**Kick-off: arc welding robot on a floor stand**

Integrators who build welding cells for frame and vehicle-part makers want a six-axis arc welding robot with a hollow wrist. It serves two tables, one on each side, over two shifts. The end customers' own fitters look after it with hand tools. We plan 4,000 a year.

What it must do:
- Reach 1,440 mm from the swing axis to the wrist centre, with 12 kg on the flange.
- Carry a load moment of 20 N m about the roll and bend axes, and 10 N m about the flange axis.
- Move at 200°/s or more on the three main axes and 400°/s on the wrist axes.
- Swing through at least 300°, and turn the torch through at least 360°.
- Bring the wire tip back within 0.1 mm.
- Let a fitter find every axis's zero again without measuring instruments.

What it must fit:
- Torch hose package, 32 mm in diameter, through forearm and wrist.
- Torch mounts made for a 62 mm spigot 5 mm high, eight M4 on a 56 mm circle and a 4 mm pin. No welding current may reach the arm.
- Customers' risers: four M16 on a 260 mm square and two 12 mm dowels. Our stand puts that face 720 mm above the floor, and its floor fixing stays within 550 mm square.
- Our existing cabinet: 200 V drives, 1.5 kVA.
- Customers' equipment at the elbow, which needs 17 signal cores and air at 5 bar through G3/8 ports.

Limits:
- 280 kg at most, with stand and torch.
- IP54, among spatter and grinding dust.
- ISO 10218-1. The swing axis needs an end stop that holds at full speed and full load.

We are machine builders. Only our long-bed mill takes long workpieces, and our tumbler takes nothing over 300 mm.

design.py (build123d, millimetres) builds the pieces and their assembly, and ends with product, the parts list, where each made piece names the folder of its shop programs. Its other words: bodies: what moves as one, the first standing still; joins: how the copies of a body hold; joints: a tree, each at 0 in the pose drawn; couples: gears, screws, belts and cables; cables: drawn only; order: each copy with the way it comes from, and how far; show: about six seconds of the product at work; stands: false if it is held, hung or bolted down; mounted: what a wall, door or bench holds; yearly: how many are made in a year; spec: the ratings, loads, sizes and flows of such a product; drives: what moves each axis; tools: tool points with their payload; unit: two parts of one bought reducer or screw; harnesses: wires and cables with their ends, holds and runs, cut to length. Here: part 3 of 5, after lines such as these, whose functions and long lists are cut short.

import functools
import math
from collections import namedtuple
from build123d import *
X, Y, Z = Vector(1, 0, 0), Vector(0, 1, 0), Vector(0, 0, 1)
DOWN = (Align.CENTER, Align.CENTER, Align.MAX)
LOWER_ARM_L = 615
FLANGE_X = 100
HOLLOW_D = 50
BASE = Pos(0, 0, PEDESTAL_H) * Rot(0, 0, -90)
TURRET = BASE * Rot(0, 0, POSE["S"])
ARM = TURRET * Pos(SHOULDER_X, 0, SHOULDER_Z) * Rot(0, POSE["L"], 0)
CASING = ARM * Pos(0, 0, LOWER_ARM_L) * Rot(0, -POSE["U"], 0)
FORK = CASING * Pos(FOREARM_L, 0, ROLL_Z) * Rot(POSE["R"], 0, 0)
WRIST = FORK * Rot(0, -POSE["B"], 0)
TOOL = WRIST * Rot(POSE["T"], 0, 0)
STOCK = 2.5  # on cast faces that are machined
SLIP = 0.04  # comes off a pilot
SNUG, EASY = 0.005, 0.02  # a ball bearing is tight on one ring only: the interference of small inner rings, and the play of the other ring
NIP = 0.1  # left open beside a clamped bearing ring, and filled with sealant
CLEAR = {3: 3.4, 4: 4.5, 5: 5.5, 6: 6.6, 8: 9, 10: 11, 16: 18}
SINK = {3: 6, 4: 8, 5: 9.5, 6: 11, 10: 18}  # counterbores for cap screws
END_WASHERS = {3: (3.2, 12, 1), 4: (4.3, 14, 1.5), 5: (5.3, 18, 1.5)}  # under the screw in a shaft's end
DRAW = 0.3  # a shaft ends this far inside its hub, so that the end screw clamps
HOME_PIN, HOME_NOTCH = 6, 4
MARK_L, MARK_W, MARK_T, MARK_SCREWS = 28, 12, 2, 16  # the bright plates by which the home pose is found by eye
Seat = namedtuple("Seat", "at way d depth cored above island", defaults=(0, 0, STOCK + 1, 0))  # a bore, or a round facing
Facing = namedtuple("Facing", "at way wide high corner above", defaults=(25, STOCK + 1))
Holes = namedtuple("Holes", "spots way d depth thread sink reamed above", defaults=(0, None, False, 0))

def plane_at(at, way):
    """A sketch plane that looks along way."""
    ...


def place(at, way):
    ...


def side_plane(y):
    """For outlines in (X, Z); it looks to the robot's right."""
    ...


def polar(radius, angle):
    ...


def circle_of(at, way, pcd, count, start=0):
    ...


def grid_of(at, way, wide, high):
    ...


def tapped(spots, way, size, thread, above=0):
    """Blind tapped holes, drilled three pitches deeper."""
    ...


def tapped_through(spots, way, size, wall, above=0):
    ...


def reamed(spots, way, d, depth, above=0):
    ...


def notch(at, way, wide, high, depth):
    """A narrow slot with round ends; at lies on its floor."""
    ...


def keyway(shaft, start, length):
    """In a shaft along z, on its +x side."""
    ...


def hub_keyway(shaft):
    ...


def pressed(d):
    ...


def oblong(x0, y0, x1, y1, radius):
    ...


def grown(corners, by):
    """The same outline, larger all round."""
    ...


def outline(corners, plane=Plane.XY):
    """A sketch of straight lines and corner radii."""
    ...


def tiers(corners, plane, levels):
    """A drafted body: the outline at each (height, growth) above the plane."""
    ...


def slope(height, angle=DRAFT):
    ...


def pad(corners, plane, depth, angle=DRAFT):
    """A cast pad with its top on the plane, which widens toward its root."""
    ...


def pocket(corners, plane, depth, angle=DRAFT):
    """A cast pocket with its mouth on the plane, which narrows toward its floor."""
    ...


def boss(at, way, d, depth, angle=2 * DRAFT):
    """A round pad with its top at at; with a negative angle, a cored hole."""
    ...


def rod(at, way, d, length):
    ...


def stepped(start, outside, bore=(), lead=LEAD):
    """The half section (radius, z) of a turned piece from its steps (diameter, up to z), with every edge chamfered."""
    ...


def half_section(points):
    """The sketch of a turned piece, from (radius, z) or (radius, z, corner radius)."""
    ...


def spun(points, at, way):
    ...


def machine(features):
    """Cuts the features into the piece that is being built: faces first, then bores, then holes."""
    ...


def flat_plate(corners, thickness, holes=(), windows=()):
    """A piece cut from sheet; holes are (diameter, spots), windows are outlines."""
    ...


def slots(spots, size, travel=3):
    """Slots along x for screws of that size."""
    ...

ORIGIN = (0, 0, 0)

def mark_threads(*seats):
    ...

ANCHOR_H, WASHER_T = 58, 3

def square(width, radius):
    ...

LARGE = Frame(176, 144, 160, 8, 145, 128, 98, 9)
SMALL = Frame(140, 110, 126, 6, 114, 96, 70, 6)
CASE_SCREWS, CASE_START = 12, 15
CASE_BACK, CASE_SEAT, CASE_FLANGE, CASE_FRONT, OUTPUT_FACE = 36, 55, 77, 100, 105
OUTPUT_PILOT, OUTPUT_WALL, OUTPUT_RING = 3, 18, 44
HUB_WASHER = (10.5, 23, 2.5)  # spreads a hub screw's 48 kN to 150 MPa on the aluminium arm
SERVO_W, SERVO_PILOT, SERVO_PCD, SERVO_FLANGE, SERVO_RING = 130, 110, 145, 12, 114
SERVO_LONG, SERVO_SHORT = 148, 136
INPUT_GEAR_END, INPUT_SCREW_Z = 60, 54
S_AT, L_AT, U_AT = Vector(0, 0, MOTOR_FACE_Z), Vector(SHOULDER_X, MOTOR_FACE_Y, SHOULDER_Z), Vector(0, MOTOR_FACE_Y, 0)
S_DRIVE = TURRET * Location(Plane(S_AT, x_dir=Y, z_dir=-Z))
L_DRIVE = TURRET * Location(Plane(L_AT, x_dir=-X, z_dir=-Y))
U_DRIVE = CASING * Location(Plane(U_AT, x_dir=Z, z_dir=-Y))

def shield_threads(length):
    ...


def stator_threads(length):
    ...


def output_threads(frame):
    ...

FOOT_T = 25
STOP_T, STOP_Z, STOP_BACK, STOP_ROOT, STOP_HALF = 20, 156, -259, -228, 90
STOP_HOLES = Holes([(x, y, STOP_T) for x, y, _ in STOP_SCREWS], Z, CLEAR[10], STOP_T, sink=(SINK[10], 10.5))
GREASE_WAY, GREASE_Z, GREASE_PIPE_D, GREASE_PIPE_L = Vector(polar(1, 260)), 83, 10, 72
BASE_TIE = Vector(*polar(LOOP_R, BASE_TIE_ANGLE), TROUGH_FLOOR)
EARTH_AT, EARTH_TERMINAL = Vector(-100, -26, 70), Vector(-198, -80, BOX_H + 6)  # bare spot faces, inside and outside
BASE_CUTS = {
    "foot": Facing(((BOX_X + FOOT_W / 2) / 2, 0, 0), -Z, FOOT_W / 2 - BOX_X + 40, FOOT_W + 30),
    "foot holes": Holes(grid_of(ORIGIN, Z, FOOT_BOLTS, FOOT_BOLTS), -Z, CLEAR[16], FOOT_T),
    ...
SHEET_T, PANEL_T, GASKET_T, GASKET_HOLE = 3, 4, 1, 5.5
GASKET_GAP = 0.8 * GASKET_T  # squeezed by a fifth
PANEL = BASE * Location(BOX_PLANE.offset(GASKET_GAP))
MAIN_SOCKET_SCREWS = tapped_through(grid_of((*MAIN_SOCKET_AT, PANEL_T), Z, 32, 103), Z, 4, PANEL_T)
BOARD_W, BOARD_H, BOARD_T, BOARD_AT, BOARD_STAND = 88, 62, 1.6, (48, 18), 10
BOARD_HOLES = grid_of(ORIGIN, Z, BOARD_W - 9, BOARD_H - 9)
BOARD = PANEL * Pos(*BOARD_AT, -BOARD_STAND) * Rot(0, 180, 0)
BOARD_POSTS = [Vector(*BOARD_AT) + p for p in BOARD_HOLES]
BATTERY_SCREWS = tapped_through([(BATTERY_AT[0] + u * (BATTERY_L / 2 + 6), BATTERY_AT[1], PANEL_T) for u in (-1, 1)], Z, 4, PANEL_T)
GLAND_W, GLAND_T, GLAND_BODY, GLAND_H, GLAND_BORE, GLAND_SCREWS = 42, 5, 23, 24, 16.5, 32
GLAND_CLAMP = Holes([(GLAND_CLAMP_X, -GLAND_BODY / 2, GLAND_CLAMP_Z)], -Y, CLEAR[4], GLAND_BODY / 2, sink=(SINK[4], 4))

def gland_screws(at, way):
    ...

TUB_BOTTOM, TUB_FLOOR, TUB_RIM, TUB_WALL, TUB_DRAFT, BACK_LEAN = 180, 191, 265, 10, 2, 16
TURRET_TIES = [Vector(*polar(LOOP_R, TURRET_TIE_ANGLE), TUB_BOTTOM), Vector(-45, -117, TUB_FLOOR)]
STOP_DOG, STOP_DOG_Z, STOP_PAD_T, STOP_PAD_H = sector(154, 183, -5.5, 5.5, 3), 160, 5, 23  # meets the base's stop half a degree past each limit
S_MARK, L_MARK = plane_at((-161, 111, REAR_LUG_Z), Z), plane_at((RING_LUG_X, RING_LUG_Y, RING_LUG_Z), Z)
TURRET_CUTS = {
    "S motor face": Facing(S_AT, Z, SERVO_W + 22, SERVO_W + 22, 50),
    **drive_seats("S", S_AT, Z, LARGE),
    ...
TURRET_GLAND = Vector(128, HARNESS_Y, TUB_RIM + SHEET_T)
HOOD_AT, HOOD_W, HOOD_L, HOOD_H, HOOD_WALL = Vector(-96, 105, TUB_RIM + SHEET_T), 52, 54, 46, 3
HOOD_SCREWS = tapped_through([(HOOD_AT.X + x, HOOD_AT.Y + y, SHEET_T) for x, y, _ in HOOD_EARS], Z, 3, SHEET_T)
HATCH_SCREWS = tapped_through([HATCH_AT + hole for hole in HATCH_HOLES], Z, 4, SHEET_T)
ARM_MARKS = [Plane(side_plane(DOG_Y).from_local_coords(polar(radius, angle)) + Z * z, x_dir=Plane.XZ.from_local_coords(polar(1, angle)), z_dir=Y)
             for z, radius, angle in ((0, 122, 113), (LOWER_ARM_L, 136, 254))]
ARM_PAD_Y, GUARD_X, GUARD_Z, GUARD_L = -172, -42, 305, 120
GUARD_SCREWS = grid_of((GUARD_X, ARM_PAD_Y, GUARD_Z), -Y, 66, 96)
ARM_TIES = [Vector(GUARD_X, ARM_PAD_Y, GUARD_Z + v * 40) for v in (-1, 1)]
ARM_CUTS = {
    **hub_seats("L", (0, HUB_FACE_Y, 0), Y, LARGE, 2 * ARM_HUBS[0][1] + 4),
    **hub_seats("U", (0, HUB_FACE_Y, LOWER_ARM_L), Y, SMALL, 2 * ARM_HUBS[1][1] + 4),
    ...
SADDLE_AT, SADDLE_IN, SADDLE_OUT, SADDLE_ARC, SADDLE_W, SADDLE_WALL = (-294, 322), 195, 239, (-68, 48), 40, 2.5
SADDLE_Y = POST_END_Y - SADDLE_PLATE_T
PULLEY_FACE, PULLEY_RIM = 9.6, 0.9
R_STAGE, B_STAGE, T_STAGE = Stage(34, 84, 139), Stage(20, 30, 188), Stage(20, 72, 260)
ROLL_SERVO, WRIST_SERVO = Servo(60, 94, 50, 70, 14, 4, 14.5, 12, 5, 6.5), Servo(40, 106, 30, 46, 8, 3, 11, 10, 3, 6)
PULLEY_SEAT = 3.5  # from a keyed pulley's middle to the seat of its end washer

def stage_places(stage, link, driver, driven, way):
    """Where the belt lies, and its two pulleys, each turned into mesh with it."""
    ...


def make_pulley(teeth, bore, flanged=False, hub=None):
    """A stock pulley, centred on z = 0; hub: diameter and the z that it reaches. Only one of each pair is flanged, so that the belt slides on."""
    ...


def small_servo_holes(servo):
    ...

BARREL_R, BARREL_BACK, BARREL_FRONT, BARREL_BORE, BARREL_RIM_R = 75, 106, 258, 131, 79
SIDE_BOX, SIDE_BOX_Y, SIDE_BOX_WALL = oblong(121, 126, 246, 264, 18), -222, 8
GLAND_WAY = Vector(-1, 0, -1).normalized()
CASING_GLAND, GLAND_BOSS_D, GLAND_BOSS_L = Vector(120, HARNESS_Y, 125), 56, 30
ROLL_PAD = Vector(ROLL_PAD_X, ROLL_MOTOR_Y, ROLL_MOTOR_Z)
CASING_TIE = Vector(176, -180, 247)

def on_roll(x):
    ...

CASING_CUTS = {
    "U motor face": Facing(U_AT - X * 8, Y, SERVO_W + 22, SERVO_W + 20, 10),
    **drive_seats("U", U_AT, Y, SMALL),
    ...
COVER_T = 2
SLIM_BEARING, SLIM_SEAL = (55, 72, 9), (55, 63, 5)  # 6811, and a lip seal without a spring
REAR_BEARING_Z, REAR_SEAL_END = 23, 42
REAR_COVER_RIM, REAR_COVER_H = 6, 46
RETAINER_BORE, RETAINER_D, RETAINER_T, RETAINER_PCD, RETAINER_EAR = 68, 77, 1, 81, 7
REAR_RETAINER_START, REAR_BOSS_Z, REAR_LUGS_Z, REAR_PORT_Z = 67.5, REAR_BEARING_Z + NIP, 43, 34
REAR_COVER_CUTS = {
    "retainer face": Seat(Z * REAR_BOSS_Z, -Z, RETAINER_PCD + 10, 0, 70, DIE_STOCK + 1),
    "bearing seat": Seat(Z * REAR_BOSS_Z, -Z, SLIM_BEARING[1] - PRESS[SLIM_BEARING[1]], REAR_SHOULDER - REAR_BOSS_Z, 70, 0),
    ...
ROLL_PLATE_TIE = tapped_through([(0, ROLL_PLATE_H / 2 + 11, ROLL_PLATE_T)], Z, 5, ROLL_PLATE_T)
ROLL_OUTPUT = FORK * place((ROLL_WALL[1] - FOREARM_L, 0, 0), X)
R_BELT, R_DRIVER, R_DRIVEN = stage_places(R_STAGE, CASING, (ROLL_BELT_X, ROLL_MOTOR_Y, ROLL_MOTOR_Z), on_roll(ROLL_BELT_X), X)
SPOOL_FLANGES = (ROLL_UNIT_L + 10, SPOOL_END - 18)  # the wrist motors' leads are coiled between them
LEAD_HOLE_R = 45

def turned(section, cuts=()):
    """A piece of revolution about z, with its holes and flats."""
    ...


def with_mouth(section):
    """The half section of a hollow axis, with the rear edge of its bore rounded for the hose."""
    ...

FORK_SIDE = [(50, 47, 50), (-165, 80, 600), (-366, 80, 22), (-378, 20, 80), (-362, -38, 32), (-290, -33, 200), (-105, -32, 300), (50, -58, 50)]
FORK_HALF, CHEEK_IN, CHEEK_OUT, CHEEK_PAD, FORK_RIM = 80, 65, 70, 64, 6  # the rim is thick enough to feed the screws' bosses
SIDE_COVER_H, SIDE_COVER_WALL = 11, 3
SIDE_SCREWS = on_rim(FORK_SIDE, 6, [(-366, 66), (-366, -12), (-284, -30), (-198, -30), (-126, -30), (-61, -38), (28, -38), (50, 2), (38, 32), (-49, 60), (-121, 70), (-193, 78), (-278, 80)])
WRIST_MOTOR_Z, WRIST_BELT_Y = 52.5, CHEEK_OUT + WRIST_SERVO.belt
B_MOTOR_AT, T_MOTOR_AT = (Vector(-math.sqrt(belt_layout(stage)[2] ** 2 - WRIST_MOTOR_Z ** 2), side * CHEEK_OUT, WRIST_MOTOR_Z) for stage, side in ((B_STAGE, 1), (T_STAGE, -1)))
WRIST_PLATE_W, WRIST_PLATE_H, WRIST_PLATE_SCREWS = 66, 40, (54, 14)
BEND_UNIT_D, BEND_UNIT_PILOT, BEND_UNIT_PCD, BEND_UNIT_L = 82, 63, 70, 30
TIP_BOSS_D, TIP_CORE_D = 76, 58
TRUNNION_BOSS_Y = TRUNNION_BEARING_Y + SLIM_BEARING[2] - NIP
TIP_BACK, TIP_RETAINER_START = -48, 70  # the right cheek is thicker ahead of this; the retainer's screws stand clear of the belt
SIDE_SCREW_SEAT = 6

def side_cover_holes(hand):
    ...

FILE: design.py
@functools.cache
def side_cover_casting(hand):
    """hand: 1 for the right cover, -1 for the left."""
    with BuildPart() as cover:
        add(pocket(FORK_SIDE, Plane.XY, -SIDE_COVER_H, 3))
        fillet(cover.edges().group_by(Axis.Z)[-1], 6)
        with BuildPart(mode=Mode.SUBTRACT) as room:
            add(pocket(grown(FORK_SIDE, -SIDE_COVER_WALL - 0.5), Plane.XY, SIDE_COVER_WALL - SIDE_COVER_H, 4))
            fillet(room.edges().group_by(Axis.Z)[-1], 2.5)
            add([boss((x, z, -1), -Z, 11, SIDE_COVER_H, 4) for x, z in SIDE_SCREWS], mode=Mode.SUBTRACT)
        add([boss((x, z, SIDE_COVER_H), Z, SINK[4] - 0.8, SIDE_COVER_H - SIDE_SCREW_SEAT - 0.5, -5) for x, z in SIDE_SCREWS], mode=Mode.SUBTRACT)
        add([boss((x, z, 0), -Z, 3.8, 4.5, -5) for x, z in SIDE_SCREWS], mode=Mode.SUBTRACT)
        if hand < 0:
            mirror(about=Plane.XZ, mode=Mode.REPLACE)
    return cover.part

def make_side_cover(hand):
    with BuildPart() as cover:
        add(side_cover_casting(hand))
        machine([side_cover_holes(hand)])
    return cover.part


def make_left_cover():
    return make_side_cover(-1)


def make_right_cover():
    return make_side_cover(1)


def make_wrist_motor_plate():
    corners = oblong(-WRIST_PLATE_W / 2, -WRIST_PLATE_H / 2, WRIST_PLATE_W / 2, WRIST_PLATE_H / 2, 5)
    holes = [(WRIST_SERVO.pilot + 0.3, [ORIGIN]), (CLEAR[3], small_servo_holes(WRIST_SERVO))]
    return flat_plate(corners, SHEET_T, holes, slots(grid_of(ORIGIN, Z, *WRIST_PLATE_SCREWS), 4))


B_BELT, B_DRIVER, B_DRIVEN = stage_places(B_STAGE, FORK, (B_MOTOR_AT.X, WRIST_BELT_Y, WRIST_MOTOR_Z), (0, WRIST_BELT_Y, 0), Y)
T_BELT, T_DRIVER, T_DRIVEN = stage_places(T_STAGE, FORK, (T_MOTOR_AT.X, -WRIST_BELT_Y, WRIST_MOTOR_Z), (0, -WRIST_BELT_Y, 0), -Y)
B_MOTOR = FORK * Location(Plane(B_MOTOR_AT, x_dir=-X, z_dir=Y))
T_MOTOR = FORK * Location(Plane(T_MOTOR_AT, x_dir=-X, z_dir=-Y))

# ================================================================ wrist
WRIST_HALF, WRIST_GAP = 62, HOLLOW_D / 2 + 1
WRIST_LUG, WRIST_BACK = [(62, 47, 0), (-46, 45, 43), (-46, -45, 43), (62, -47, 0)], -45
HEAD_BACK, HEAD_FRONT, HEAD_HALF_H, HEAD_R = 55, 74, 57, 22
HEAD = [(v * u * WRIST_HALF, v * (HEAD_HALF_H - abs(u) * slope(WRIST_HALF)), abs(u) * HEAD_R) for v in (1, -1) for u in (1, 0, -1)]
HEAD_SCREWS = (98, 88)
# The spur pair of axis T is ground after hardening, and set at its tightest place by turning the eccentric sleeve. Its play of 0.04 leaves 0.055 of
# centre distance for runout and cold. The lapped bevel pair is then set to 0.03 by a shim behind each gear.
# The backlashes are each gear's half of the play as set: 4.7 minutes of arc at the flange in all. At 25 N m the bevel teeth bear 990 MPa on the flank and 240 at the root.
MODULE, RING_TEETH, PINION_TEETH, BACKLASH = 0.8, 98, 17, 0.02
BEVEL_MODULE, BEVEL_PINION_TEETH, BEVEL_WHEEL_TEETH, BEVEL_FACE, BEVEL_BACKLASH = 1.25, 14, 25, 6, 0.015
TRANSFER_Y = -MODULE * (RING_TEETH + PINION_TEETH) / 2
GEAR_X = (63, 72)
FLANGE_BEARING, FLANGE_SEAL = (70, 86, 8), (75, 90, 8)
FLANGE_BEARING_END = GEAR_X[1] + FLANGE_BEARING[2]
NOSE_D, NOSE_PLATE_X, NOSE_X = 102, 84, 91
SLEEVE_D, SLEEVE_X, ECCENTRIC = 26, (22, 62), 0.2
SLEEVE_GROOVE, SLEEVE_SCREW_X = 24, 38
TRANSFER_BEARING, CAP_BEARING, BEVEL_BEARING = (10, 22, 6), (8, 19, 6), (15, 28, 7)  # 6900, 698, 6902
BEND_OUTPUT_D, BEND_OUTPUT_PCD, BEND_WAVE_D = 68, 44, 61.3
BEND_FLOOR = CHEEK_PAD - BEND_UNIT_L
TRUNNION_Y, TRUNNION_PILOT, TRUNNION_PCD, INPUT_END_Y = 61, 40, 47, 74.5
WRIST_CAP_AT, WRIST_CAP_EARS = Vector(58, -14, -68), 29
HEAD_PAD = oblong(HEAD_BACK + 2, -54, HEAD_FRONT - 2, -38, 2)  # fills the head's lower left corner
# Old grease leaves the bend unit through its case, outside the belt room. In the home pose a notch in the wrist lies over the plug.
BEND_OUTLET_Y, BEND_OUTLET_WAY = 57, Vector(polar(1, 202.5))
BEND_OUTLET = tapped_through([BEND_OUTLET_WAY * BEND_UNIT_D / 2 + Z * BEND_OUTLET_Y], BEND_OUTLET_WAY, 6, 10)
WRIST_CAP = [(6, 36, 5), (-6, 36, 5), (-8, 16, 6), (-19, 0, 18), (-8, -16, 6), (-6, -36, 5), (6, -36, 5), (8, -16, 6), (19, 0, 18), (8, 16, 6)]
WRIST_CUTS = {
    "unit room": Seat((0, WRIST_HALF, 0), Y, BEND_UNIT_D + 2, WRIST_HALF - BEND_FLOOR - 1.5, 0, 0),
    "unit pilot": Seat((0, BEND_FLOOR + 1.5, 0), Y, BEND_OUTPUT_D, 1.5, 0, 0),
    "unit screws": tapped_through(circle_of((0, BEND_FLOOR, 0), Y, BEND_OUTPUT_PCD, 6, 30), Y, 5, BEND_FLOOR - WRIST_GAP),
    "B grease well": Seat((0, BEND_FLOOR, 0), Y, 16, 4.5, 0, 0),
    "trunnion face": Seat((0, -TRUNNION_Y, 0), -Y, SLIM_BEARING[0] + 2),
    "trunnion pilot": Seat((0, -TRUNNION_Y, 0), -Y, TRUNNION_PILOT, 32, 0, 0),  # also the bevel gears' room
    "trunnion screws": tapped(circle_of((0, -TRUNNION_Y, 0), -Y, TRUNNION_PCD, 4, 45), -Y, 3, 7),
    "home notch": notch((HEAD_BACK, WRIST_HALF - 2, 0), Y, 14, HOME_NOTCH, 2),
    "back face": Facing((WRIST_BACK, 0, 0), -X, 180, 50),
    "B grease inlet": Holes([(WRIST_BACK, WRIST_GAP + 4.5, 0)], -X, 6, -WRIST_BACK - 4, 8),
    "B outlet notch": Facing((-33, BEND_OUTLET_Y + 3, 17), -X, 18, 14, 5, 14),
    "head pad holes": tapped([(HEAD_BACK + 9, WRIST_HALF + 0.5, z) for z in (-42, -50)], Y, 3, 5),
    "T grease inlet": tapped_through([(WRIST_BACK, TRANSFER_Y, 0)], -X, 10, 26),  # the bevel wheel's screw goes in here
    "head face": Facing((HEAD_FRONT, 0, 0), X, 160, 170, above=4),
    "bearing seat": Seat((HEAD_FRONT, 0, 0), X, FLANGE_BEARING[1], HEAD_FRONT - GEAR_X[1], 48, 0),
    "gear room": Seat((GEAR_X[1], 0, 0), X, 81.5, GEAR_X[1] - SLEEVE_X[1], 48, 0),
    "seal seat": Seat((SLEEVE_X[1], 0, 0), X, SLIM_SEAL[1], SLIM_SEAL[2], 48, 0),
    "hose way": Seat((SLEEVE_X[1] - SLIM_SEAL[2], 0, 0), X, SLIM_SEAL[0] + 2, 3, 48, 0),
    "sleeve bore": Seat((HEAD_FRONT, TRANSFER_Y, ECCENTRIC), X, SLEEVE_D, HEAD_FRONT - SLEEVE_X[0], 0, 0),
    "wheel hub way": Holes([(SLEEVE_X[0], TRANSFER_Y, 0)], X, 20, 6),
    "grease way": Holes([(SLEEVE_X[1], -34, 14)], X, 5, 52),  # from the bevel gears to the spur gears
    "sleeve screw": Holes([(SLEEVE_SCREW_X, TRANSFER_Y, -47)], -Z, 6, 35, 35, (8, 20), above=1),
    "head screws": tapped(grid_of((HEAD_FRONT, 0, 0), X, *HEAD_SCREWS), X, 5, 12),
    "cap face": Facing(WRIST_CAP_AT, -Z, 60, 100),
    "T grease outlet": Holes([WRIST_CAP_AT + X * 8], -Z, 7, 34),
    "cap screws": tapped([WRIST_CAP_AT + Y * v * WRIST_CAP_EARS for v in (-1, 1)], -Z, 4, 8),
}


@functools.cache
def wrist_casting():
    front = HEAD_FRONT + STOCK
    with BuildPart() as wrist:
        add(tiers(WRIST_LUG, Plane.XZ, [(-WRIST_HALF, 0), (0, slope(WRIST_HALF)), (WRIST_HALF, 0)]))
        Box(2 * HEAD_BACK, 2 * WRIST_GAP, 120, mode=Mode.SUBTRACT)
        with BuildPart():
            extrude(outline(HEAD, Plane.YZ.offset(HEAD_BACK)), front - HEAD_BACK + 2)
            add(tiers(oblong(HEAD_BACK + 1, -70, front - 1, 70, 0), Plane.XZ, [(-WRIST_HALF, 0), (0, 2), (WRIST_HALF, 0)]), mode=Mode.INTERSECT)
        add(pad(WRIST_CAP, plane_at(WRIST_CAP_AT - Z * STOCK, -Z), 28))
        add(pad(HEAD_PAD, side_plane(WRIST_HALF + 0.5), -20))
        add(rod((HEAD_BACK - 1, 0, 0), X, 48, 30), mode=Mode.SUBTRACT)
        add(boss((0, WRIST_HALF, 0), Y, BEND_UNIT_D - 2, WRIST_HALF - BEND_FLOOR - 4, -3), mode=Mode.SUBTRACT)
    return wrist.part


def make_wrist_housing():
    with BuildPart() as wrist:
        add(wrist_casting())
        machine(WRIST_CUTS.values())
    return wrist.part


def make_wrist_cap():
    return flat_plate(WRIST_CAP, SHEET_T, [(CLEAR[4], [(0, v * WRIST_CAP_EARS) for v in (-1, 1)])])


# On the bend axis z runs outward from the wrist's centre; on the flange axis, forward from it.
LEFT_FIXED, LEFT_WRIST = FORK * place(ORIGIN, Y), WRIST * place(ORIGIN, Y)
RIGHT_FIXED, RIGHT_WRIST = FORK * place(ORIGIN, -Y), WRIST * place(ORIGIN, -Y)
BEND_INPUT = B_DRIVEN * Pos(0, 0, -WRIST_BELT_Y)
HEAD_AXIS, TOOL_AXIS, TRANSFER = WRIST * place(ORIGIN, X), TOOL * place(ORIGIN, X), WRIST * place((0, TRANSFER_Y, 0), X)
INPUT_D, INPUT_TIP = 8, WRIST_BELT_Y + PULLEY_SEAT - DRAW
WAVE_Y, CAP_END_Y, BEND_SCREW_Y = (47, 55), 59, 39
BEND_CASE_THREADS = tapped(circle_of((0, 0, CHEEK_PAD), Z, BEND_UNIT_PCD, 8), Z, 3, 9)
BEND_SHAFT_CUTS = {"keyway": keyway(INPUT_D, INPUT_END_Y + 0.5, 8), "end screw": tapped([Z * INPUT_TIP], Z, 3, 8)}


# In each pair of small bearings, a wave spring on the land pushes the outer ring that lies away from the gear, and so takes the play out of both.
# The gear's thrust goes the same way, through the other ring straight into the land.
Spring = namedtuple("Spring", "outside bore thick high free newtons grams")
SPRINGS = {CAP_BEARING: Spring(18.6, 15.3, 0.25, 1, 1.9, 25, 0.17), TRANSFER_BEARING: Spring(21.6, 17.8, 0.3, 1.2, 2.1, 30, 0.28), BEVEL_BEARING: Spring(27.6, 23, 0.3, 1.4, 3.4, 40, 0.43)}


def twin_seats(bearing, start, end, land):
    """The bore for two bearings, with a land and the spring between their outer rings."""
    return [(bearing[1] + EASY, start + bearing[2]), (land, end - bearing[2] - SPRINGS[bearing].high), (bearing[1] + EASY, end)]


def make_wave_spring(bearing):
    """Three waves, at their working height; the bearing's face lies on z = 0."""
    spring = SPRINGS[bearing]
    wave = (spring.high - spring.thick) / 2
    rims = [Edge.make_spline([(*polar(d / 2, angle), wave + polar(wave, 3 * angle)[0] - spring.high) for angle in range(0, 360, 10)], periodic=True) for d in (spring.bore, spring.outside)]
    with BuildPart() as washer:
        extrude(Face.make_surface_from_curves(*rims), amount=spring.thick, dir=Z)
    return washer.part


def spacer(bearing, start, end):
    return bearing[0] + 0.1, bearing[0] + 3, end - start - 2 * bearing[2]


BEND_CAP = stepped(CAP_END_Y, [(BEND_UNIT_PILOT - SLIP, CHEEK_OUT), (TIP_BOSS_D, CHEEK_OUT + 3), (30, INPUT_END_Y)], twin_seats(CAP_BEARING, CAP_END_Y, INPUT_END_Y, 15))
BEND_CAP_HOLES = Holes(circle_of((0, 0, CHEEK_OUT + 3), Z, BEND_UNIT_PCD, 8), Z, CLEAR[3], 3)
BEND_SHAFT = stepped(WAVE_Y[0], [(pressed(INPUT_D), WAVE_Y[1]), (11, CAP_END_Y), (INPUT_D + SNUG, INPUT_TIP)], lead=0.3)
SHIM_T, PINION_SHIM_T = 1, 2.5  # the pinion's is a hard thrust washer, which carries the end screw's 3 kN out to the inner ring at 200 MPa
PINION_SHIM, WHEEL_SHIM = (INPUT_D + 0.1, 18.5, PINION_SHIM_T), (TRANSFER_BEARING[0] + 0.1, 16, SHIM_T)
# The pinion's shank is keyed into the hollow bevel shaft, whose outer bearing lies inside the pulley. The inner one bears 450 N at 15 N m, of 4300 N rated.
BEVEL_BEARINGS_Y = (65.5, 82.5)
BEVEL_FLANGE_D, BEVEL_FLANGE_Y = 57, (83, 85.3)
BEVEL_SHAFT = stepped(BEVEL_BEARINGS_Y[0] + DRAW, [(BEVEL_BEARING[0] + SNUG, BEVEL_BEARINGS_Y[1]), (18.5, BEVEL_FLANGE_Y[0]), (BEVEL_FLANGE_D - SLIP, BEVEL_FLANGE_Y[1])],
                      [(INPUT_D + 0.01, BEVEL_FLANGE_Y[0]), (END_WASHERS[3][1] + 0.5, BEVEL_FLANGE_Y[1])], 0.3)
BEVEL_SHAFT_CUTS = {name: Holes(circle_of(Z * BEVEL_FLANGE_Y[1], Z, TRUNNION_PCD, 4, start), Z, d, BEVEL_FLANGE_Y[1] - BEVEL_FLANGE_Y[0])
                    for name, start, d in (("pulley screws", 0, CLEAR[3]), ("driver ways", 45, CLEAR[6]))}
TURN_PULLEY_START, TURN_PULLEY_SEAT = (T_DRIVEN.inverse() * RIGHT_WRIST).orientation.Z, BEVEL_FLANGE_Y[0] - WRIST_BELT_Y
TURN_PULLEY_THREADS = tapped_through(circle_of(Z * TURN_PULLEY_SEAT, Z, TRUNNION_PCD, 4, TURN_PULLEY_START), Z, 3, TURN_PULLEY_SEAT + PULLEY_FACE / 2)
PINION_THREAD = tapped([Z * (BEVEL_BEARINGS_Y[1] + TRANSFER_Y)], Z, 3, 8)
PINION_KEYWAY = keyway(INPUT_D, BEVEL_BEARINGS_Y[0] + TRANSFER_Y + 1, 14)
TRUNNION_NOSE = 34
# The trunnion slides in its bearing, so that the bend unit alone places the wrist between the cheeks.
TRUNNION = stepped(TRUNNION_Y - 2.5, [(TRUNNION_PILOT - EASY, TRUNNION_Y), (SLIM_BEARING[0] - EASY, INPUT_END_Y), (TRUNNION_NOSE, BEVEL_BEARINGS_Y[1])],
                   twin_seats(BEVEL_BEARING, *BEVEL_BEARINGS_Y, 24), 0.3)
TRUNNION_HOLES = Holes(circle_of((0, 0, INPUT_END_Y), Z, TRUNNION_PCD, 4, 45), Z, CLEAR[3], INPUT_END_Y - TRUNNION_Y, sink=(SINK[3], 7.5))
WHEEL_SEAT_X = 8  # of the bevel wheel's end washer
TRANSFER_SHAFT = stepped(WHEEL_SEAT_X + DRAW, [(TRANSFER_BEARING[0] + SNUG, SLEEVE_X[1]), (MODULE * (PINION_TEETH + 2), GEAR_X[1] - 0.5)], lead=0.3)
TRANSFER_SHAFT_CUTS = {"keyway": keyway(TRANSFER_BEARING[0], WHEEL_SEAT_X + 2, 10), "end screw": tapped([Z * (WHEEL_SEAT_X + DRAW)], -Z, 4, 10)}
SLEEVE_FIT = SLEEVE_D - 0.01
SLEEVE_BLANK = stepped(SLEEVE_X[0], [(SLEEVE_D + 2 * ECCENTRIC + 0.1, SLEEVE_X[1])], twin_seats(TRANSFER_BEARING, *SLEEVE_X, 18), 0.6)
SLEEVE_WAIST = (SLEEVE_GROOVE, SLEEVE_SCREW_X - 3.2, SLEEVE_SCREW_X + 3.2)  # for the set screw that locks it
SLEEVE_SLOT = notch(Z * (SLEEVE_X[1] - 1.5), Z, 3, SLEEVE_D + 6, 1.5)  # for the pin spanner that turns it
SPACERS = {"Cap": spacer(CAP_BEARING, CAP_END_Y, INPUT_END_Y), "Bevel": spacer(BEVEL_BEARING, *BEVEL_BEARINGS_Y), "Transfer": spacer(TRANSFER_BEARING, *SLEEVE_X)}
GEAR_PILOT, GEAR_PCD = 56, 62
RING_GEAR = stepped(HEAD_BACK, [(SLIM_SEAL[0], GEAR_X[0]), (MODULE * (RING_TEETH + 2), GEAR_X[1]), (GEAR_PILOT - 0.01, GEAR_X[1] + 2)], [(HOLLOW_D, GEAR_X[1] + 2)])
RING_GEAR_HOLES = Holes(circle_of((0, 0, GEAR_X[0]), Z, GEAR_PCD, 6), -Z, CLEAR[3], GEAR_X[1] - GEAR_X[0], sink=(SINK[3], 3))
SPIGOT_D, SPIGOT_H, TOOL_PCD, DOWEL_D = 62, 5, 56, 4
DOWEL_AT = polar(TOOL_PCD / 2, 22.5)
TOOL_FLANGE = stepped(GEAR_X[1] + NIP, [(FLANGE_BEARING[0], FLANGE_BEARING_END), (FLANGE_SEAL[0], FLANGE_X - SPIGOT_H), (SPIGOT_D - 0.02, FLANGE_X)],
                      [(GEAR_PILOT, GEAR_X[1] + 4), (HOLLOW_D, FLANGE_X)], 0.3)
TOOL_FLANGE_CUTS = {
    "tool screws": tapped(circle_of((0, 0, FLANGE_X), Z, TOOL_PCD, 8), Z, 4, 8),
    "pin hole": Holes([(*DOWEL_AT, FLANGE_X)], Z, DOWEL_D, 6, reamed=True),
    "gear screws": tapped(circle_of((0, 0, GEAR_X[1] + NIP), Z, GEAR_PCD, 6), -Z, 3, 8),
    "home notch": notch((0, FLANGE_SEAL[0] / 2, FLANGE_X - SPIGOT_H - 2), Z, HOME_NOTCH, 10, 2),
}
NOSE_BACK = HEAD_FRONT + NIP
NOSE_CUTS = {
    "joint face": Facing((0, 0, NOSE_BACK), -Z, 160, 150),
    "bearing seat": Seat((0, 0, NOSE_BACK), -Z, FLANGE_BEARING[1], FLANGE_BEARING_END - NOSE_BACK, 78, 0),
    "shoulder": Seat((0, 0, FLANGE_BEARING_END), -Z, 80, 4, 78, 0),
    "screws": Holes(grid_of((0, 0, NOSE_BACK), Z, *HEAD_SCREWS), -Z, CLEAR[5], NOSE_PLATE_X - NOSE_BACK),
    "seal seat": Seat((0, 0, NOSE_X), Z, FLANGE_SEAL[1], FLANGE_SEAL[2], 78, 0),
    "home notch": notch((0, NOSE_D / 2 + 1, NOSE_X - 2), Z, HOME_NOTCH, 10, 2),
}
NOSE_STOCK = 1.5


def flange_housing_casting():
    back, lip = HEAD_FRONT - NOSE_STOCK, NOSE_X - FLANGE_SEAL[2] + NOSE_STOCK
    seat, seal = FLANGE_BEARING[1] / 2 - NOSE_STOCK, FLANGE_SEAL[1] / 2 - NOSE_STOCK
    with BuildPart() as housing:
        add(pocket(HEAD, Plane.XY.offset(back), back - NOSE_PLATE_X, 2))
        add(boss((0, 0, NOSE_X), Z, NOSE_D, 8))
        fillet(housing.edges().group_by(Axis.Z)[-1], 2)
        shoulder = FLANGE_BEARING_END - NOSE_STOCK
        revolve(half_section([(0, back), (seat + 0.2, back), (seat - 0.2, shoulder), (38.4, shoulder), (38.7, lip), (seal - 0.2, lip), (seal + 0.3, NOSE_X), (0, NOSE_X)]), Axis.Z, mode=Mode.SUBTRACT)
    return housing.part


def make_flange_housing():
    with BuildPart() as housing:
        add(flange_housing_casting())
        machine(NOSE_CUTS.values())
    return housing.part


def make_bend_case():
    return turned(stepped(BEND_FLOOR + 2.5, [(BEND_UNIT_D, CHEEK_PAD)], [(BEND_OUTPUT_D + 0.06, 44.1), (BEND_UNIT_PILOT, CHEEK_PAD)]), [BEND_CASE_THREADS, BEND_OUTLET])


def make_bend_flexspline():
    holes = Holes(circle_of((0, 0, 44), Z, BEND_OUTPUT_PCD, 6, 30), Z, CLEAR[5], 44 - BEND_FLOOR, sink=(SINK[5], 44 - BEND_SCREW_Y))
    return turned(stepped(BEND_FLOOR, [(BEND_OUTPUT_D - SLIP, 44), (BEND_UNIT_PILOT - 0.1, WAVE_Y[1])], [(12, 44), (BEND_WAVE_D + 0.1, WAVE_Y[1])], 0.3), [holes])


def make_bend_wave_generator():
    return turned(stepped(WAVE_Y[0], [(BEND_WAVE_D, WAVE_Y[1])], [(INPUT_D, WAVE_Y[1])]))


def make_bend_cap():
    return turned(BEND_CAP, [BEND_CAP_HOLES])


def make_bend_shaft():
    return turned(BEND_SHAFT, BEND_SHAFT_CUTS.values())


def make_bevel_shaft():
    with BuildPart() as shaft:
        add(turned(BEVEL_SHAFT, BEVEL_SHAFT_CUTS.values()))
        add(hub_keyway(INPUT_D), mode=Mode.SUBTRACT)
    return shaft.part


def make_turn_pulley():
    """Screwed to the bevel shaft's flange; the trunnion's screws are driven through both."""
    driver_ways = Holes(circle_of(Z * PULLEY_FACE / 2, Z, TRUNNION_PCD, 4, TURN_PULLEY_START + 45), Z, CLEAR[6], PULLEY_FACE)
    with BuildPart() as pulley:
        add(make_pulley(T_STAGE.driven, TRUNNION_NOSE + 2))
        machine([Seat(Z * PULLEY_FACE / 2, Z, BEVEL_FLANGE_D, PULLEY_FACE / 2 - TURN_PULLEY_SEAT), TURN_PULLEY_THREADS, driver_ways])
    return pulley.part


def make_trunnion():
    return turned(TRUNNION, [TRUNNION_HOLES])


def make_transfer_sleeve():
    """Its outside is eccentric to its bore: an eighth of a turn moves the pinion 0.14 into mesh."""
    d, start, end = SLEEVE_WAIST
    with BuildPart() as sleeve:
        revolve(half_section(SLEEVE_BLANK), Axis.Z)
        add(rod(Y * ECCENTRIC, Z, SLEEVE_FIT, SLEEVE_X[1] + 1), mode=Mode.INTERSECT)
        revolve(half_section(oblong(d / 2, start, SLEEVE_D, end, 0)), Axis.Z, mode=Mode.SUBTRACT)
        machine([SLEEVE_SLOT])
    return sleeve.part


def make_tool_flange():
    return turned(TOOL_FLANGE, TOOL_FLANGE_CUTS.values())


def gap_flank(teeth, module, backlash):
    """One involute flank of the tooth gap on +x, from the root to just past the tip; 20 degrees."""
    pitch = module * teeth / 2
    base, root, tip = pitch * math.cos(math.radians(20)), pitch - 1.25 * module, pitch + 1.1 * module

    def involute(radius):
        angle = math.acos(min(base / radius, 1))
        return math.tan(angle) - angle
    start = max(base, root)
    radii = [root] * (root < base) + [start + (tip - start) * k / 4 for k in range(5)]
    return [polar(r, math.degrees((math.pi * module / 2 + backlash) / (2 * pitch) + involute(r) - involute(pitch))) for r in radii]


def tooth_gap(teeth, module=MODULE, backlash=BACKLASH):
    flank = gap_flank(teeth, module, backlash)
    other = [(x, -y) for x, y in flank]
    with BuildSketch() as gap:
        with BuildLine():
            for points in (flank, other):
                Spline(*points[-5:])
            Polyline(*flank[:-4][::-1], *other[:-4])
            Polyline(flank[-1], (flank[-1][0] + module, 0), other[-1])
        make_face()
    return gap.face()


def cut_teeth(teeth, z0, z1):
    """Spur teeth, the first on +x."""
    gap = tooth_gap(teeth)
    extrude([Pos(0, 0, z0) * Rot(0, 0, 360 * (k + 0.5) / teeth) * gap for k in range(teeth)], z1 - z0, dir=Z, mode=Mode.SUBTRACT)


def make_transfer_shaft():
    with BuildPart() as shaft:
        revolve(half_section(TRANSFER_SHAFT), Axis.Z)
        machine(TRANSFER_SHAFT_CUTS.values())
        cut_teeth(PINION_TEETH, SLEEVE_X[1], GEAR_X[1])
    return shaft.part


def make_ring_gear():
    with BuildPart() as gear:
        revolve(half_section(with_mouth(RING_GEAR)), Axis.Z)
        machine([RING_GEAR_HOLES])
        cut_teeth(RING_TEETH, *GEAR_X)
    return gear.part


def bevel_gear(teeth, mate, hub_d, hub_end):
    """A straight bevel gear with its apex at the origin and a tooth gap on +x."""
    cone = math.atan2(teeth, mate)
    heel = Vector(teeth, 0, mate) * BEVEL_MODULE / 2
    outward = Vector(math.cos(cone), 0, -math.sin(cone))
    toe = 1 - BEVEL_FACE / heel.length
    tip, root = heel + outward * BEVEL_MODULE, heel - outward * 1.6 * BEVEL_MODULE
    back = Plane(heel - outward * (heel.X / math.cos(cone)), x_dir=outward, z_dir=heel)
    gap = back * tooth_gap(teeth / math.cos(cone), BEVEL_MODULE, BEVEL_BACKLASH)
    section = [(0, root.Z * toe), (root.X * toe, root.Z * toe), (tip.X * toe, tip.Z * toe), (tip.X, tip.Z), (root.X, root.Z),
               (hub_d / 2, root.Z + (root.X - hub_d / 2) / 3), (hub_d / 2, hub_end), (0, hub_end)]
    with BuildPart() as gear:
        revolve(half_section(section), Axis.Z)
        cutter = Solid.make_loft([gap.outer_wire().transform_geometry(Matrix([[f, 0, 0, 0], [0, f, 0, 0], [0, 0, f, 0]])) for f in (toe - 0.05, 1.03)], ruled=True)
        add([Rot(0, 0, 360 * k / teeth) * cutter for k in range(teeth)], mode=Mode.SUBTRACT)
    return gear.part


def make_bevel_pinion():
    back = BEVEL_BEARINGS_Y[0] - PINION_SHIM_T + TRANSFER_Y
    with BuildPart() as pinion:
        add(bevel_gear(BEVEL_PINION_TEETH, BEVEL_WHEEL_TEETH, 13, back))
        revolve(half_section(stepped(back - 1, [(INPUT_D, PINION_THREAD.spots[0].Z)], lead=0.3)), Axis.Z)
        machine([PINION_KEYWAY, PINION_THREAD])
    return pinion.part


def make_bevel_wheel(shaft):
    """shaft: how its shaft is turned against it."""
    with BuildPart() as wheel:
        add(bevel_gear(BEVEL_WHEEL_TEETH, BEVEL_PINION_TEETH, 18, SLEEVE_X[0] - SHIM_T))
        add([rod(ORIGIN, Z, TRANSFER_BEARING[0] + 0.01, SLEEVE_X[0]), rod(ORIGIN, Z, END_WASHERS[4][1] + 1, WHEEL_SEAT_X), shaft * hub_keyway(TRANSFER_BEARING[0])], mode=Mode.SUBTRACT)
    return wheel.part


# ================================================================ torch; z runs along the flange axis, and the neck bends toward -y
# The adapter insulates the torch from the robot: no screw or pin reaches from one to the other, and 3 mm at least lie between their metal.
ADAPTER_D, ADAPTER_END, TORCH_BORE, TORCH_PCD = 86, 114, 42, 74
TORCH_DOWEL_AT = polar(TORCH_PCD / 2, 67.5)  # with the pilot, it lets the torch go on in one position only
TORCH_ADAPTER = stepped(FLANGE_X - 4, [(ADAPTER_D, ADAPTER_END), (TORCH_BORE - EASY, ADAPTER_END + 3)], [(SPIGOT_D + 0.02, FLANGE_X), (36, ADAPTER_END + 3)])
ADAPTER_CUTS = {
    "tool screws": Holes(circle_of((0, 0, ADAPTER_END), Z, TOOL_PCD, 8), Z, CLEAR[4], ADAPTER_END - FLANGE_X, sink=(SINK[4], 8)),
    "torch screws": tapped(circle_of((0, 0, ADAPTER_END), Z, TORCH_PCD, 4, 22.5), Z, 5, 13.5),
    "pin hole": reamed([(*DOWEL_AT, ADAPTER_END)], Z, DOWEL_D + EASY, ADAPTER_END - FLANGE_X + 1),
    "torch pin hole": reamed([(*TORCH_DOWEL_AT, ADAPTER_END)], Z, DOWEL_D, 7),
}
CRASH_END, BELLOWS_END, DRIVE_Z, NUT_Z = 158, 180, (220, 338), 352
TORCH_SCREW_Z = ADAPTER_END + 8
TORCH_MOTOR_Y = -104
NECK_D, NECK_BEND_Z, NECK_BEND_R, NECK_BEND = 20, 482, 60, 36
NOZZLE_L = 50
NECK_END = Pos(0, -NECK_BEND_R, NECK_BEND_Z) * Rot(NECK_BEND, 0, 0) * Pos(0, NECK_BEND_R, 0)


def make_torch_adapter():
    return turned(TORCH_ADAPTER, ADAPTER_CUTS.values())


def make_collision_box():
    holes = Holes(circle_of((0, 0, CRASH_END), Z, TORCH_PCD, 4, 22.5), Z, CLEAR[5], CRASH_END - ADAPTER_END, sink=(SINK[5], CRASH_END - TORCH_SCREW_Z))
    plug = Vector(polar(1, 270))
    with BuildPart() as box:
        revolve(half_section(stepped(ADAPTER_END, [(88, CRASH_END)], [(TORCH_BORE, CRASH_END)], 1)), Axis.Z)
        add(spun(stepped(42, [(13, 47)], lead=1), Z * (ADAPTER_END + 9), plug))  # cap over its switch
        machine([holes, reamed([(*TORCH_DOWEL_AT, ADAPTER_END)], -Z, DOWEL_D + EASY, 6)])
    return box.part


def make_torch_bellows():
    return turned([(26, CRASH_END), (45, CRASH_END, 2), (45, CRASH_END + 7, 2), (36, CRASH_END + 10, 1), (39, CRASH_END + 15, 3), (35, BELLOWS_END, 2), (26, BELLOWS_END)])


def make_torch_drive():
    with BuildPart() as drive:
        revolve(half_section(stepped(CRASH_END - 12, [(TORCH_BORE, CRASH_END), (52, DRIVE_Z[0])], lead=1)), Axis.Z)
        extrude(outline(oblong(-20, -24, 20, 16, 4), Plane.XY.offset(DRIVE_Z[0])), DRIVE_Z[1] - DRIVE_Z[0])
        extrude(outline([(-20, 300, 0), (TORCH_MOTOR_Y, 300, 2), (TORCH_MOTOR_Y, 244, 2), (-60, 238, 10), (-40, 222, 4), (-20, 222, 0)], Plane.YZ), 19, both=True)  # wire drive motor
        add(spun(stepped(-22, [(26, 22)], lead=2), (0, -26, 314), X))  # knob of the feed rolls
        with Locations(*[(u * 19, -64, 272) for u in (-1, 1)]):
            Box(4, 80, 6, mode=Mode.SUBTRACT)
        add(rod((0, 0, CRASH_END - 12), Z, 36, 30), mode=Mode.SUBTRACT)
    return drive.part


def make_torch_lid():
    with BuildPart() as lid:
        extrude(outline([(18, 16, 0), (15, 25, 3), (-15, 25, 3), (-18, 16, 0)], Plane.XY.offset(DRIVE_Z[0] + 2)), DRIVE_Z[1] - DRIVE_Z[0] - 4)
    return lid.part


def make_torch_motor_cap():
    with BuildPart() as cap:
        extrude(outline(oblong(TORCH_MOTOR_Y - 18, 244, TORCH_MOTOR_Y, 300, 0), Plane.YZ), 19, both=True)
        chamfer(cap.edges().group_by(Axis.Y)[0], 3)
    return cap.part


def make_torch_terminal():
    """The block that takes the drive's leads and the cooling water."""
    with BuildPart() as block:
        extrude(outline([(-26, 218, 0), (-108, 214, 4), (-108, 196, 4), (-26, 198, 0)], Plane.YZ), 14, both=True)
        with Locations(*[(0, y, 198) for y in (-56, -78)]):
            Cylinder(8, 24, align=DOWN)
    return block.part


def make_torch_neck():
    with BuildPart() as neck:
        revolve(half_section(stepped(DRIVE_Z[1], [(32, NUT_Z), (46, NUT_Z + 16), (26, 420), (NECK_D, NECK_BEND_Z)], lead=2)), Axis.Z)
        with Locations((0, 0, NUT_Z + 8)), PolarLocations(23, 8):  # grips of the union nut
            Box(6, 7, 14)
        with BuildSketch(Plane.XY.offset(NECK_BEND_Z)):
            Circle(NECK_D / 2)
        revolve(axis=Axis((0, -NECK_BEND_R, NECK_BEND_Z), X), revolution_arc=NECK_BEND)
    return neck.part


def make_gas_nozzle():
    return turned([(4, 0), (12, 0), (12.5, 22, 20), (8, NOZZLE_L), (6.5, NOZZLE_L), (10, 22), (10, 8), (4, 8)])


def make_contact_tip():
    return turned([(0.6, 0), (4, 0), (4, NOZZLE_L - 6), (2, NOZZLE_L + 2), (0.6, NOZZLE_L + 2)])


# ================================================================ standard parts
HEADS = {3: 5.5, 4: 7, 5: 8.5, 6: 10, 8: 13, 10: 16, 16: 24}
TIE_MOUNT_H, TIE_SCREW_Z = 10, 4


@functools.cache
def make_screw(size):
    """ "M8x35": a cap screw, ISO 4762; with a B in front, a button head, ISO 7380."""
    d, length = map(int, size.lstrip("BM").split("x"))
    height = 0.55 * d if size[0] == "B" else d
    head = [(0.95 * d, 0), (0.95 * d, 0.15 * d), (0.4 * d, height)] if size[0] == "B" else [(HEADS[d] / 2, 0), (HEADS[d] / 2, 0.9 * d), (HEADS[d] / 2 - 0.1 * d, d)]
    with BuildPart() as screw:
        revolve(half_section([(0, -length), (0.4 * d, -length), (d / 2, 0.1 * d - length), (d / 2, 0), *head, (0, height)]), Axis.Z)
        with BuildSketch(Plane.XY.offset(height)):
            RegularPolygon(0.35 * d if size[0] == "B" else 0.46 * d, 6)
        extrude(amount=-0.55 * height, mode=Mode.SUBTRACT)
    return screw.part


def make_ring(bore, outside, width):
    return turned(stepped(0, [(outside, width)], [(bore, width)] if bore else (), 0.2))


def make_inner_ring(bore, outside, width):
    return make_ring(bore, bore + 0.32 * (outside - bore), width)


def make_outer_ring(bore, outside, width):
    """With balls or rollers and seals, which stand back from the faces."""
    land = outside - 0.32 * (outside - bore)
    return turned(stepped(0, [(outside, width)], [(land, 0.3), (bore + 0.32 * (outside - bore) + 0.06, width - 0.3), (land, width)], 0.1))


def raceway(bore, outside, width, play=0):
    """The row of balls, where it stands in the inner ring's groove"""
    return spun(oblong(bore / 2 + 0.1 * (outside - bore) - play, width / 3 - play, (bore + outside) / 4, 2 * width / 3 + play, 0), ORIGIN, Z)


def make_slim_inner_ring():
    """It slides on its shaft, and only the balls place it."""
    with BuildPart() as ring:
        add(make_inner_ring(*SLIM_BEARING))
        add(raceway(*SLIM_BEARING, 0.03), mode=Mode.SUBTRACT)
    return ring.part


def make_slim_outer_ring():
    with BuildPart() as ring:
        add([make_outer_ring(*SLIM_BEARING), raceway(*SLIM_BEARING)])
    return ring.part


def make_lip_seal(bore, outside, width):
    """Its open side lies on z = 0."""
    r, rim = bore / 2, outside / 2
    lip = min(1.5, (rim - r) / 5)
    wall = rim - 4 * lip / 3
    return turned([(r + lip, width), (r - SLIP, 0.3 * width), (r + lip, 0.1 * width), (r + 2 * lip, 0.1 * width), (r + 2 * lip, 0.7 * width), (wall, 0.7 * width), (wall, 0), (rim, 0), (rim, width)])


def make_key(seat):
    with BuildPart() as key:
        with BuildSketch():
            SlotOverall(seat.high, seat.wide)
        extrude(amount=seat.wide)
        chamfer(key.faces().sort_by(Axis.Z)[0].edges() + key.faces().sort_by(Axis.Z)[-1].edges(), 0.2)
    return key.part


def key_place(seat):
    return Location(Plane(seat.at, x_dir=Z, z_dir=seat.way))


NIPPLE_THREAD, NIPPLE_HEXAGON = 5.5, 3
NIPPLE_HEAD = [(0, 0), (3, 0), (2.45, 1.4), (2.45, 2.8), (3.25, 3.8), (3.25, 4.9), (1.6, 7.5), (1, 7.5), (1, 7), (0, 7)]  # DIN 71412


def make_grease_nipple(d, flats):
    with BuildPart() as nipple:
        Cylinder(d / 2, NIPPLE_THREAD, align=DOWN)
        chamfer(nipple.edges().group_by(Axis.Z)[0], 0.6)
        with BuildSketch():
            RegularPolygon(flats / 2, 6, major_radius=False, rotation=30)
        extrude(amount=NIPPLE_HEXAGON)
        add(spun(NIPPLE_HEAD, Z * NIPPLE_HEXAGON, Z))
        with Locations((0, 0, NIPPLE_HEXAGON + 6.6)):
            Sphere(0.9)  # the ball that closes it
        add(rod(Z * -NIPPLE_THREAD, Z, 2.5, NIPPLE_THREAD + NIPPLE_HEXAGON), mode=Mode.SUBTRACT)
    return nipple.part


def make_grease_pipe():
    with BuildPart() as pipe:
        revolve(half_section(stepped(-9, [(8, 0), (GREASE_PIPE_D, GREASE_PIPE_L)], [(4, GREASE_PIPE_L - 7), (6, GREASE_PIPE_L)])), Axis.Z)
        with BuildSketch(Plane.XY.offset(GREASE_PIPE_L)):
            RegularPolygon(2.1, 6, major_radius=False)
        extrude(amount=-12, mode=Mode.SUBTRACT)
    return pipe.part


def make_headless(d, length):
    """A set screw, or a plug that lies in its thread; z = 0 is its top."""
    with BuildPart() as screw:
        revolve(half_section(stepped(-length, [(d, 0)], lead=0.8)), Axis.Z)
        with BuildSketch():
            RegularPolygon(d / 4, 6, major_radius=False)
        extrude(amount=-4, mode=Mode.SUBTRACT)
    return screw.part


HEXAGON_STANDOFF_M = 3  # thread, major diameter
HEXAGON_STANDOFF_L = 10  # length
HEXAGON_STANDOFF_AF = 5.5  # width across flats
HEXAGON_STANDOFF_DEPTH = 5.0  # thread depth from each end; half of L where it runs right through


def make_hexagon_standoff_standoff():
    up = (Align.CENTER, Align.CENTER, Align.MIN)
    with BuildPart() as standoff:
        Cylinder(0.59 * HEXAGON_STANDOFF_AF, HEXAGON_STANDOFF_L, align=up)
        chamfer(standoff.edges().filter_by(GeomType.CIRCLE), 0.08 * HEXAGON_STANDOFF_AF)  # turned ends, which cut the hexagon's corners
        with BuildSketch():
            RegularPolygon(HEXAGON_STANDOFF_AF / 2, 6, major_radius=False, rotation=30)
        extrude(amount=HEXAGON_STANDOFF_L, mode=Mode.INTERSECT)
        with Locations((0, 0, 0), (0, 0, HEXAGON_STANDOFF_L - HEXAGON_STANDOFF_DEPTH)):
            Cylinder(HEXAGON_STANDOFF_M / 2, HEXAGON_STANDOFF_DEPTH, align=up, mode=Mode.SUBTRACT)  # threads, at their major diameter
    return standoff.part


def make_outlet_plug():
    with BuildPart() as plug:
        revolve(half_section(stepped(-6, [(6, 0), (9, 5)])), Axis.Z)
        with BuildSketch(Plane.XY.offset(5)):
            RegularPolygon(2, 6, major_radius=False)
        extrude(amount=-3, mode=Mode.SUBTRACT)
    return plug.part

def make_drain_plug():
    floor = TUB_BOTTOM - TUB_FLOOR
    return turned(stepped(floor - 3, [(CLEAR[6] + 1.2, floor), (CLEAR[6], 0), (11, 1.5)], lead=0.6))


def make_tie_mount():
    with BuildPart() as mount:
        extrude(outline(square(18, 4)), TIE_MOUNT_H)
        machine([Holes([(0, 0, TIE_MOUNT_H)], Z, CLEAR[5], TIE_MOUNT_H, sink=(SINK[5], TIE_MOUNT_H - TIE_SCREW_Z))])
    return mount.part


def make_tapping_screw():
    return turned([(0, -16), (2.4, -14), (2.4, 0), (4.7, 0), (4.7, 3.5, 2), (0, 3.5)])


def make_cable_bush(hole, bore):
    """z = 0 is the wall's outer face; the rib is squeezed in a thick wall, and catches behind a thin one."""
    return turned(stepped(-8, [(hole, -6), (hole + 1, -4), (hole, 0), (hole + 5, 2.5)], [(bore, 2.5)], 0.8))


# ================================================================ where the screws and small parts sit
def seated(link, spots, way, lift=0):
    """Places on a link, lift above the spots, with z along way."""
    return [link * place(Vector(spot) + way * lift, way) for spot in spots]


def over(link, holes, lift):
    return seated(link, holes.spots, holes.way, lift)


def on_side(link, spots, y, way):
    return seated(link, [(x, y, z) for x, z in spots], way)


def main_drive_screws(name, drive, frame, length, housing, output):
    return {
        f"{name} motor": ("M8x25", housing, seated(drive, circle_of(ORIGIN, Z, SERVO_PCD, 4, 45), -Z, SERVO_FLANGE)),
        f"{name} shield": ("M5x12", housing, over(drive, shield_threads(length), 0) + over(drive, stator_threads(length), 0)),
        f"{name} case": (f"M{frame.screw}x35", housing, seated(drive, circle_of(ORIGIN, Z, frame.pcd, CASE_SCREWS, CASE_START), Z, CASE_FLANGE)),
        f"{name} hub": ("M10x35", output, over(CARRIERS[name], output_threads(frame), OUTPUT_WALL + HUB_WASHER[2] * (output == "lower arm"))),
        f"{name} gear": ("M6x25", f"{name} rotor", [drive * Pos(0, 0, INPUT_SCREW_Z)]),
    }


CARRIERS = {"S": BASE * place(S_AT, -Z), "L": ARM * place(U_AT, -Y), "U": ARM * place(U_AT + Z * LOWER_ARM_L, -Y)}
ROLL_PLATE = CASING * place(ROLL_PAD, -X)
WRIST_PLATES = [FORK * place(B_MOTOR_AT, Y), FORK * place(T_MOTOR_AT, -Y)]
TIE_MOUNTS = [BASE * place(BASE_TIE, Z), TURRET * place(TURRET_TIES[0], -Z), TURRET * place(TURRET_TIES[1], Z), *seated(ARM, ARM_TIES, -Y), CASING * place(CASING_TIE, -Y),
              *over(ROLL_PLATE, ROLL_PLATE_TIE, 0)]
TIE_SCREWS = [mount * Pos(0, 0, TIE_SCREW_Z) for mount in TIE_MOUNTS]
SADDLE = ARM * Location(side_plane(SADDLE_Y)) * Pos(*SADDLE_AT)
BOX_COVER = CASING * Location(side_plane(SIDE_BOX_Y))
GLANDS = [TURRET * Pos(TURRET_GLAND), CASING * place(CASING_GLAND, GLAND_WAY)]
GLAND_HALVES = [gland * Rot(0, 0, turn) for gland in GLANDS for turn in (0, 180)]
REAR = CASING * place(on_roll(BARREL_BACK), -X)
RETAINERS = [REAR * Pos(0, 0, REAR_BEARING_Z - RETAINER_T) * Rot(0, 0, REAR_RETAINER_START), RIGHT_FIXED * Pos(0, 0, TRUNNION_BOSS_Y + NIP) * Rot(0, 0, TIP_RETAINER_START)]
MARKS = [*(TURRET * Location(seat) for seat in (S_MARK, L_MARK)), *(ARM * Location(seat) for seat in ARM_MARKS)]
SPOOL_BUSH = ROLL_OUTPUT * place((0, LEAD_HOLE_R, SPOOL_FLANGES[1]), -Z)
LUG_T, EARTH_WASHER = 0.8, (6.4, 11, 0.7)  # the earth wire's ring terminal, and the toothed washer on it
EARTH_WASHERS = seated(BASE, [EARTH_AT + Z * LUG_T, EARTH_TERMINAL], Z)
END_SEATS = {  # the end screws of keyed hubs, by body: size, and the seat of the washer
    "B rotor": (3, B_DRIVER * Pos(0, 0, PULLEY_SEAT)), "T rotor": (3, T_DRIVER * Pos(0, 0, PULLEY_SEAT)), "B input": (3, B_DRIVEN * Pos(0, 0, PULLEY_SEAT)),
    "T input": (3, RIGHT_WRIST * Pos(0, 0, BEVEL_FLANGE_Y[0])), "T transfer": (4, TRANSFER * place(Z * WHEEL_SEAT_X, -Z)), "R rotor": (5, R_DRIVER * Pos(0, 0, PULLEY_SEAT))}
END_SCREWS = {3: "BM3x8", 4: "M4x10", 5: "M5x12"}
# Cap screws are class 12.9, button heads 10.9; they go in with medium thread locker, which also seals the holes that are tapped through.
# The earth screws go in dry, and so do the main socket's, which bond the connector plate to its earthed housing.
# Covers, caps, the grease pipes and the wrist's joint faces are bedded in liquid sealant, which is not drawn
SCREWS = {  # size, body, places
    "foot": ("M16x45", "base", seated(BASE, BASE_CUTS["foot holes"].spots, Z, FOOT_T + WASHER_T)),
    **main_drive_screws("S", S_DRIVE, LARGE, SERVO_LONG, "turret", "base"),
    **main_drive_screws("L", L_DRIVE, LARGE, SERVO_LONG, "turret", "lower arm"),
    **main_drive_screws("U", U_DRIVE, SMALL, SERVO_SHORT, "casing", "lower arm"),
    "connector plate": ("M5x12", "base", over(BASE, BASE_CUTS["box screws"], GASKET_GAP + PANEL_T)),
    "main socket": ("BM4x8", "base", over(PANEL, MAIN_SOCKET_SCREWS, 4)),
    "battery": ("BM4x6", "base", seated(PANEL, BATTERY_SCREWS.spots, -Z, PANEL_T + 2)),
    "posts": ("M3x8", "base", seated(PANEL, BOARD_POSTS, Z, PANEL_T)),
    "board": ("M3x6", "base", seated(BOARD, BOARD_HOLES, Z, BOARD_T)),
    "earth": ("M6x10", "base", [washer * Pos(0, 0, EARTH_WASHER[2]) for washer in EARTH_WASHERS]),
    "base tie": ("M5x12", "base", TIE_SCREWS[:1]),
    "loop tie": ("M5x12", "turret", TIE_SCREWS[1:2]),
    "turret tie": ("M5x12", "turret", TIE_SCREWS[2:3]),
    "arm ties": ("M5x12", "lower arm", TIE_SCREWS[3:5]),
    "casing tie": ("M5x12", "casing", TIE_SCREWS[5:6]),
    "motor tie": ("M5x10", "casing", TIE_SCREWS[6:]),
    "swing stop": ("M10x30", "base", over(BASE, BASE_CUTS["stop screws"], STOP_T - STOP_HOLES.sink[1])),
    "S stop": ("M4x12", "turret", over(TURRET, TURRET_CUTS["stop pad screws"], STOP_PAD_T)),
    "turret cover, back": ("BM5x10", "turret", over(TURRET, TURRET_CUTS["cover screws"], SHEET_T)[:7]),
    "turret cover, side": ("BM5x10", "turret", over(TURRET, TURRET_CUTS["cover screws"], SHEET_T)[7:10]),
    "gland plate": ("BM5x10", "turret", over(TURRET, TURRET_CUTS["cover screws"], SHEET_T)[10:]),
    "corner bolt": ("M8x12", "turret", over(TURRET, TURRET_CUTS["corner bolt"], SHEET_T)),
    "hood": ("BM3x6", "turret", over(TURRET * Pos(0, 0, TUB_RIM), HOOD_SCREWS, HOOD_WALL)),
    "hatch": ("BM4x8", "turret", over(TURRET * Pos(0, 0, TUB_RIM), HATCH_SCREWS, SHEET_T)),
    **{f"gland clamp {k}": ("M4x16", body, over(half, GLAND_CLAMP, -GLAND_CLAMP.sink[1]))
       for k, (half, body) in enumerate(zip(GLAND_HALVES, ("turret", "turret", "casing", "casing")), 1)},
    **{f"{body} gland": ("M4x12", body, seated(gland, gland_screws(ORIGIN, Z), Z, GLAND_T)) for gland, body in zip(GLANDS, ("turret", "casing"))},
    "turret marks": ("BM3x8", "turret", over(TURRET, mark_threads(S_MARK, L_MARK), MARK_T)),
    "arm marks": ("BM3x8", "lower arm", over(ARM, ARM_CUTS["mark screws"], MARK_T)),
    "arm boss": ("M6x10", "lower arm", over(ARM, ARM_CUTS["boss screw"], 0)),
    "saddle plate": ("M6x16", "lower arm", seated(ARM, GUARD_SCREWS, -Y, ARM_PAD_Y - SADDLE_Y)),
    "neck cover": ("BM4x8", "casing", over(CASING, CASING_CUTS["neck cover screws"], COVER_T)),
    "box cover": ("BM4x8", "casing", over(CASING, CASING_CUTS["box screws"], COVER_T)),
    "home plate": ("BM4x8", "casing", over(CASING, CASING_CUTS["home plate screws"], COVER_T)),
    "feeder pad": ("M8x10", "casing", over(CASING, CASING_CUTS["feeder holes"], 0)),
    "rear cover": ("M4x12", "casing", over(CASING, CASING_CUTS["rear cover screws"], REAR_COVER_RIM)),
    "rear retainer": ("BM3x6", "casing", over(REAR, REAR_COVER_CUTS["retainer screws"], NIP + RETAINER_T)),
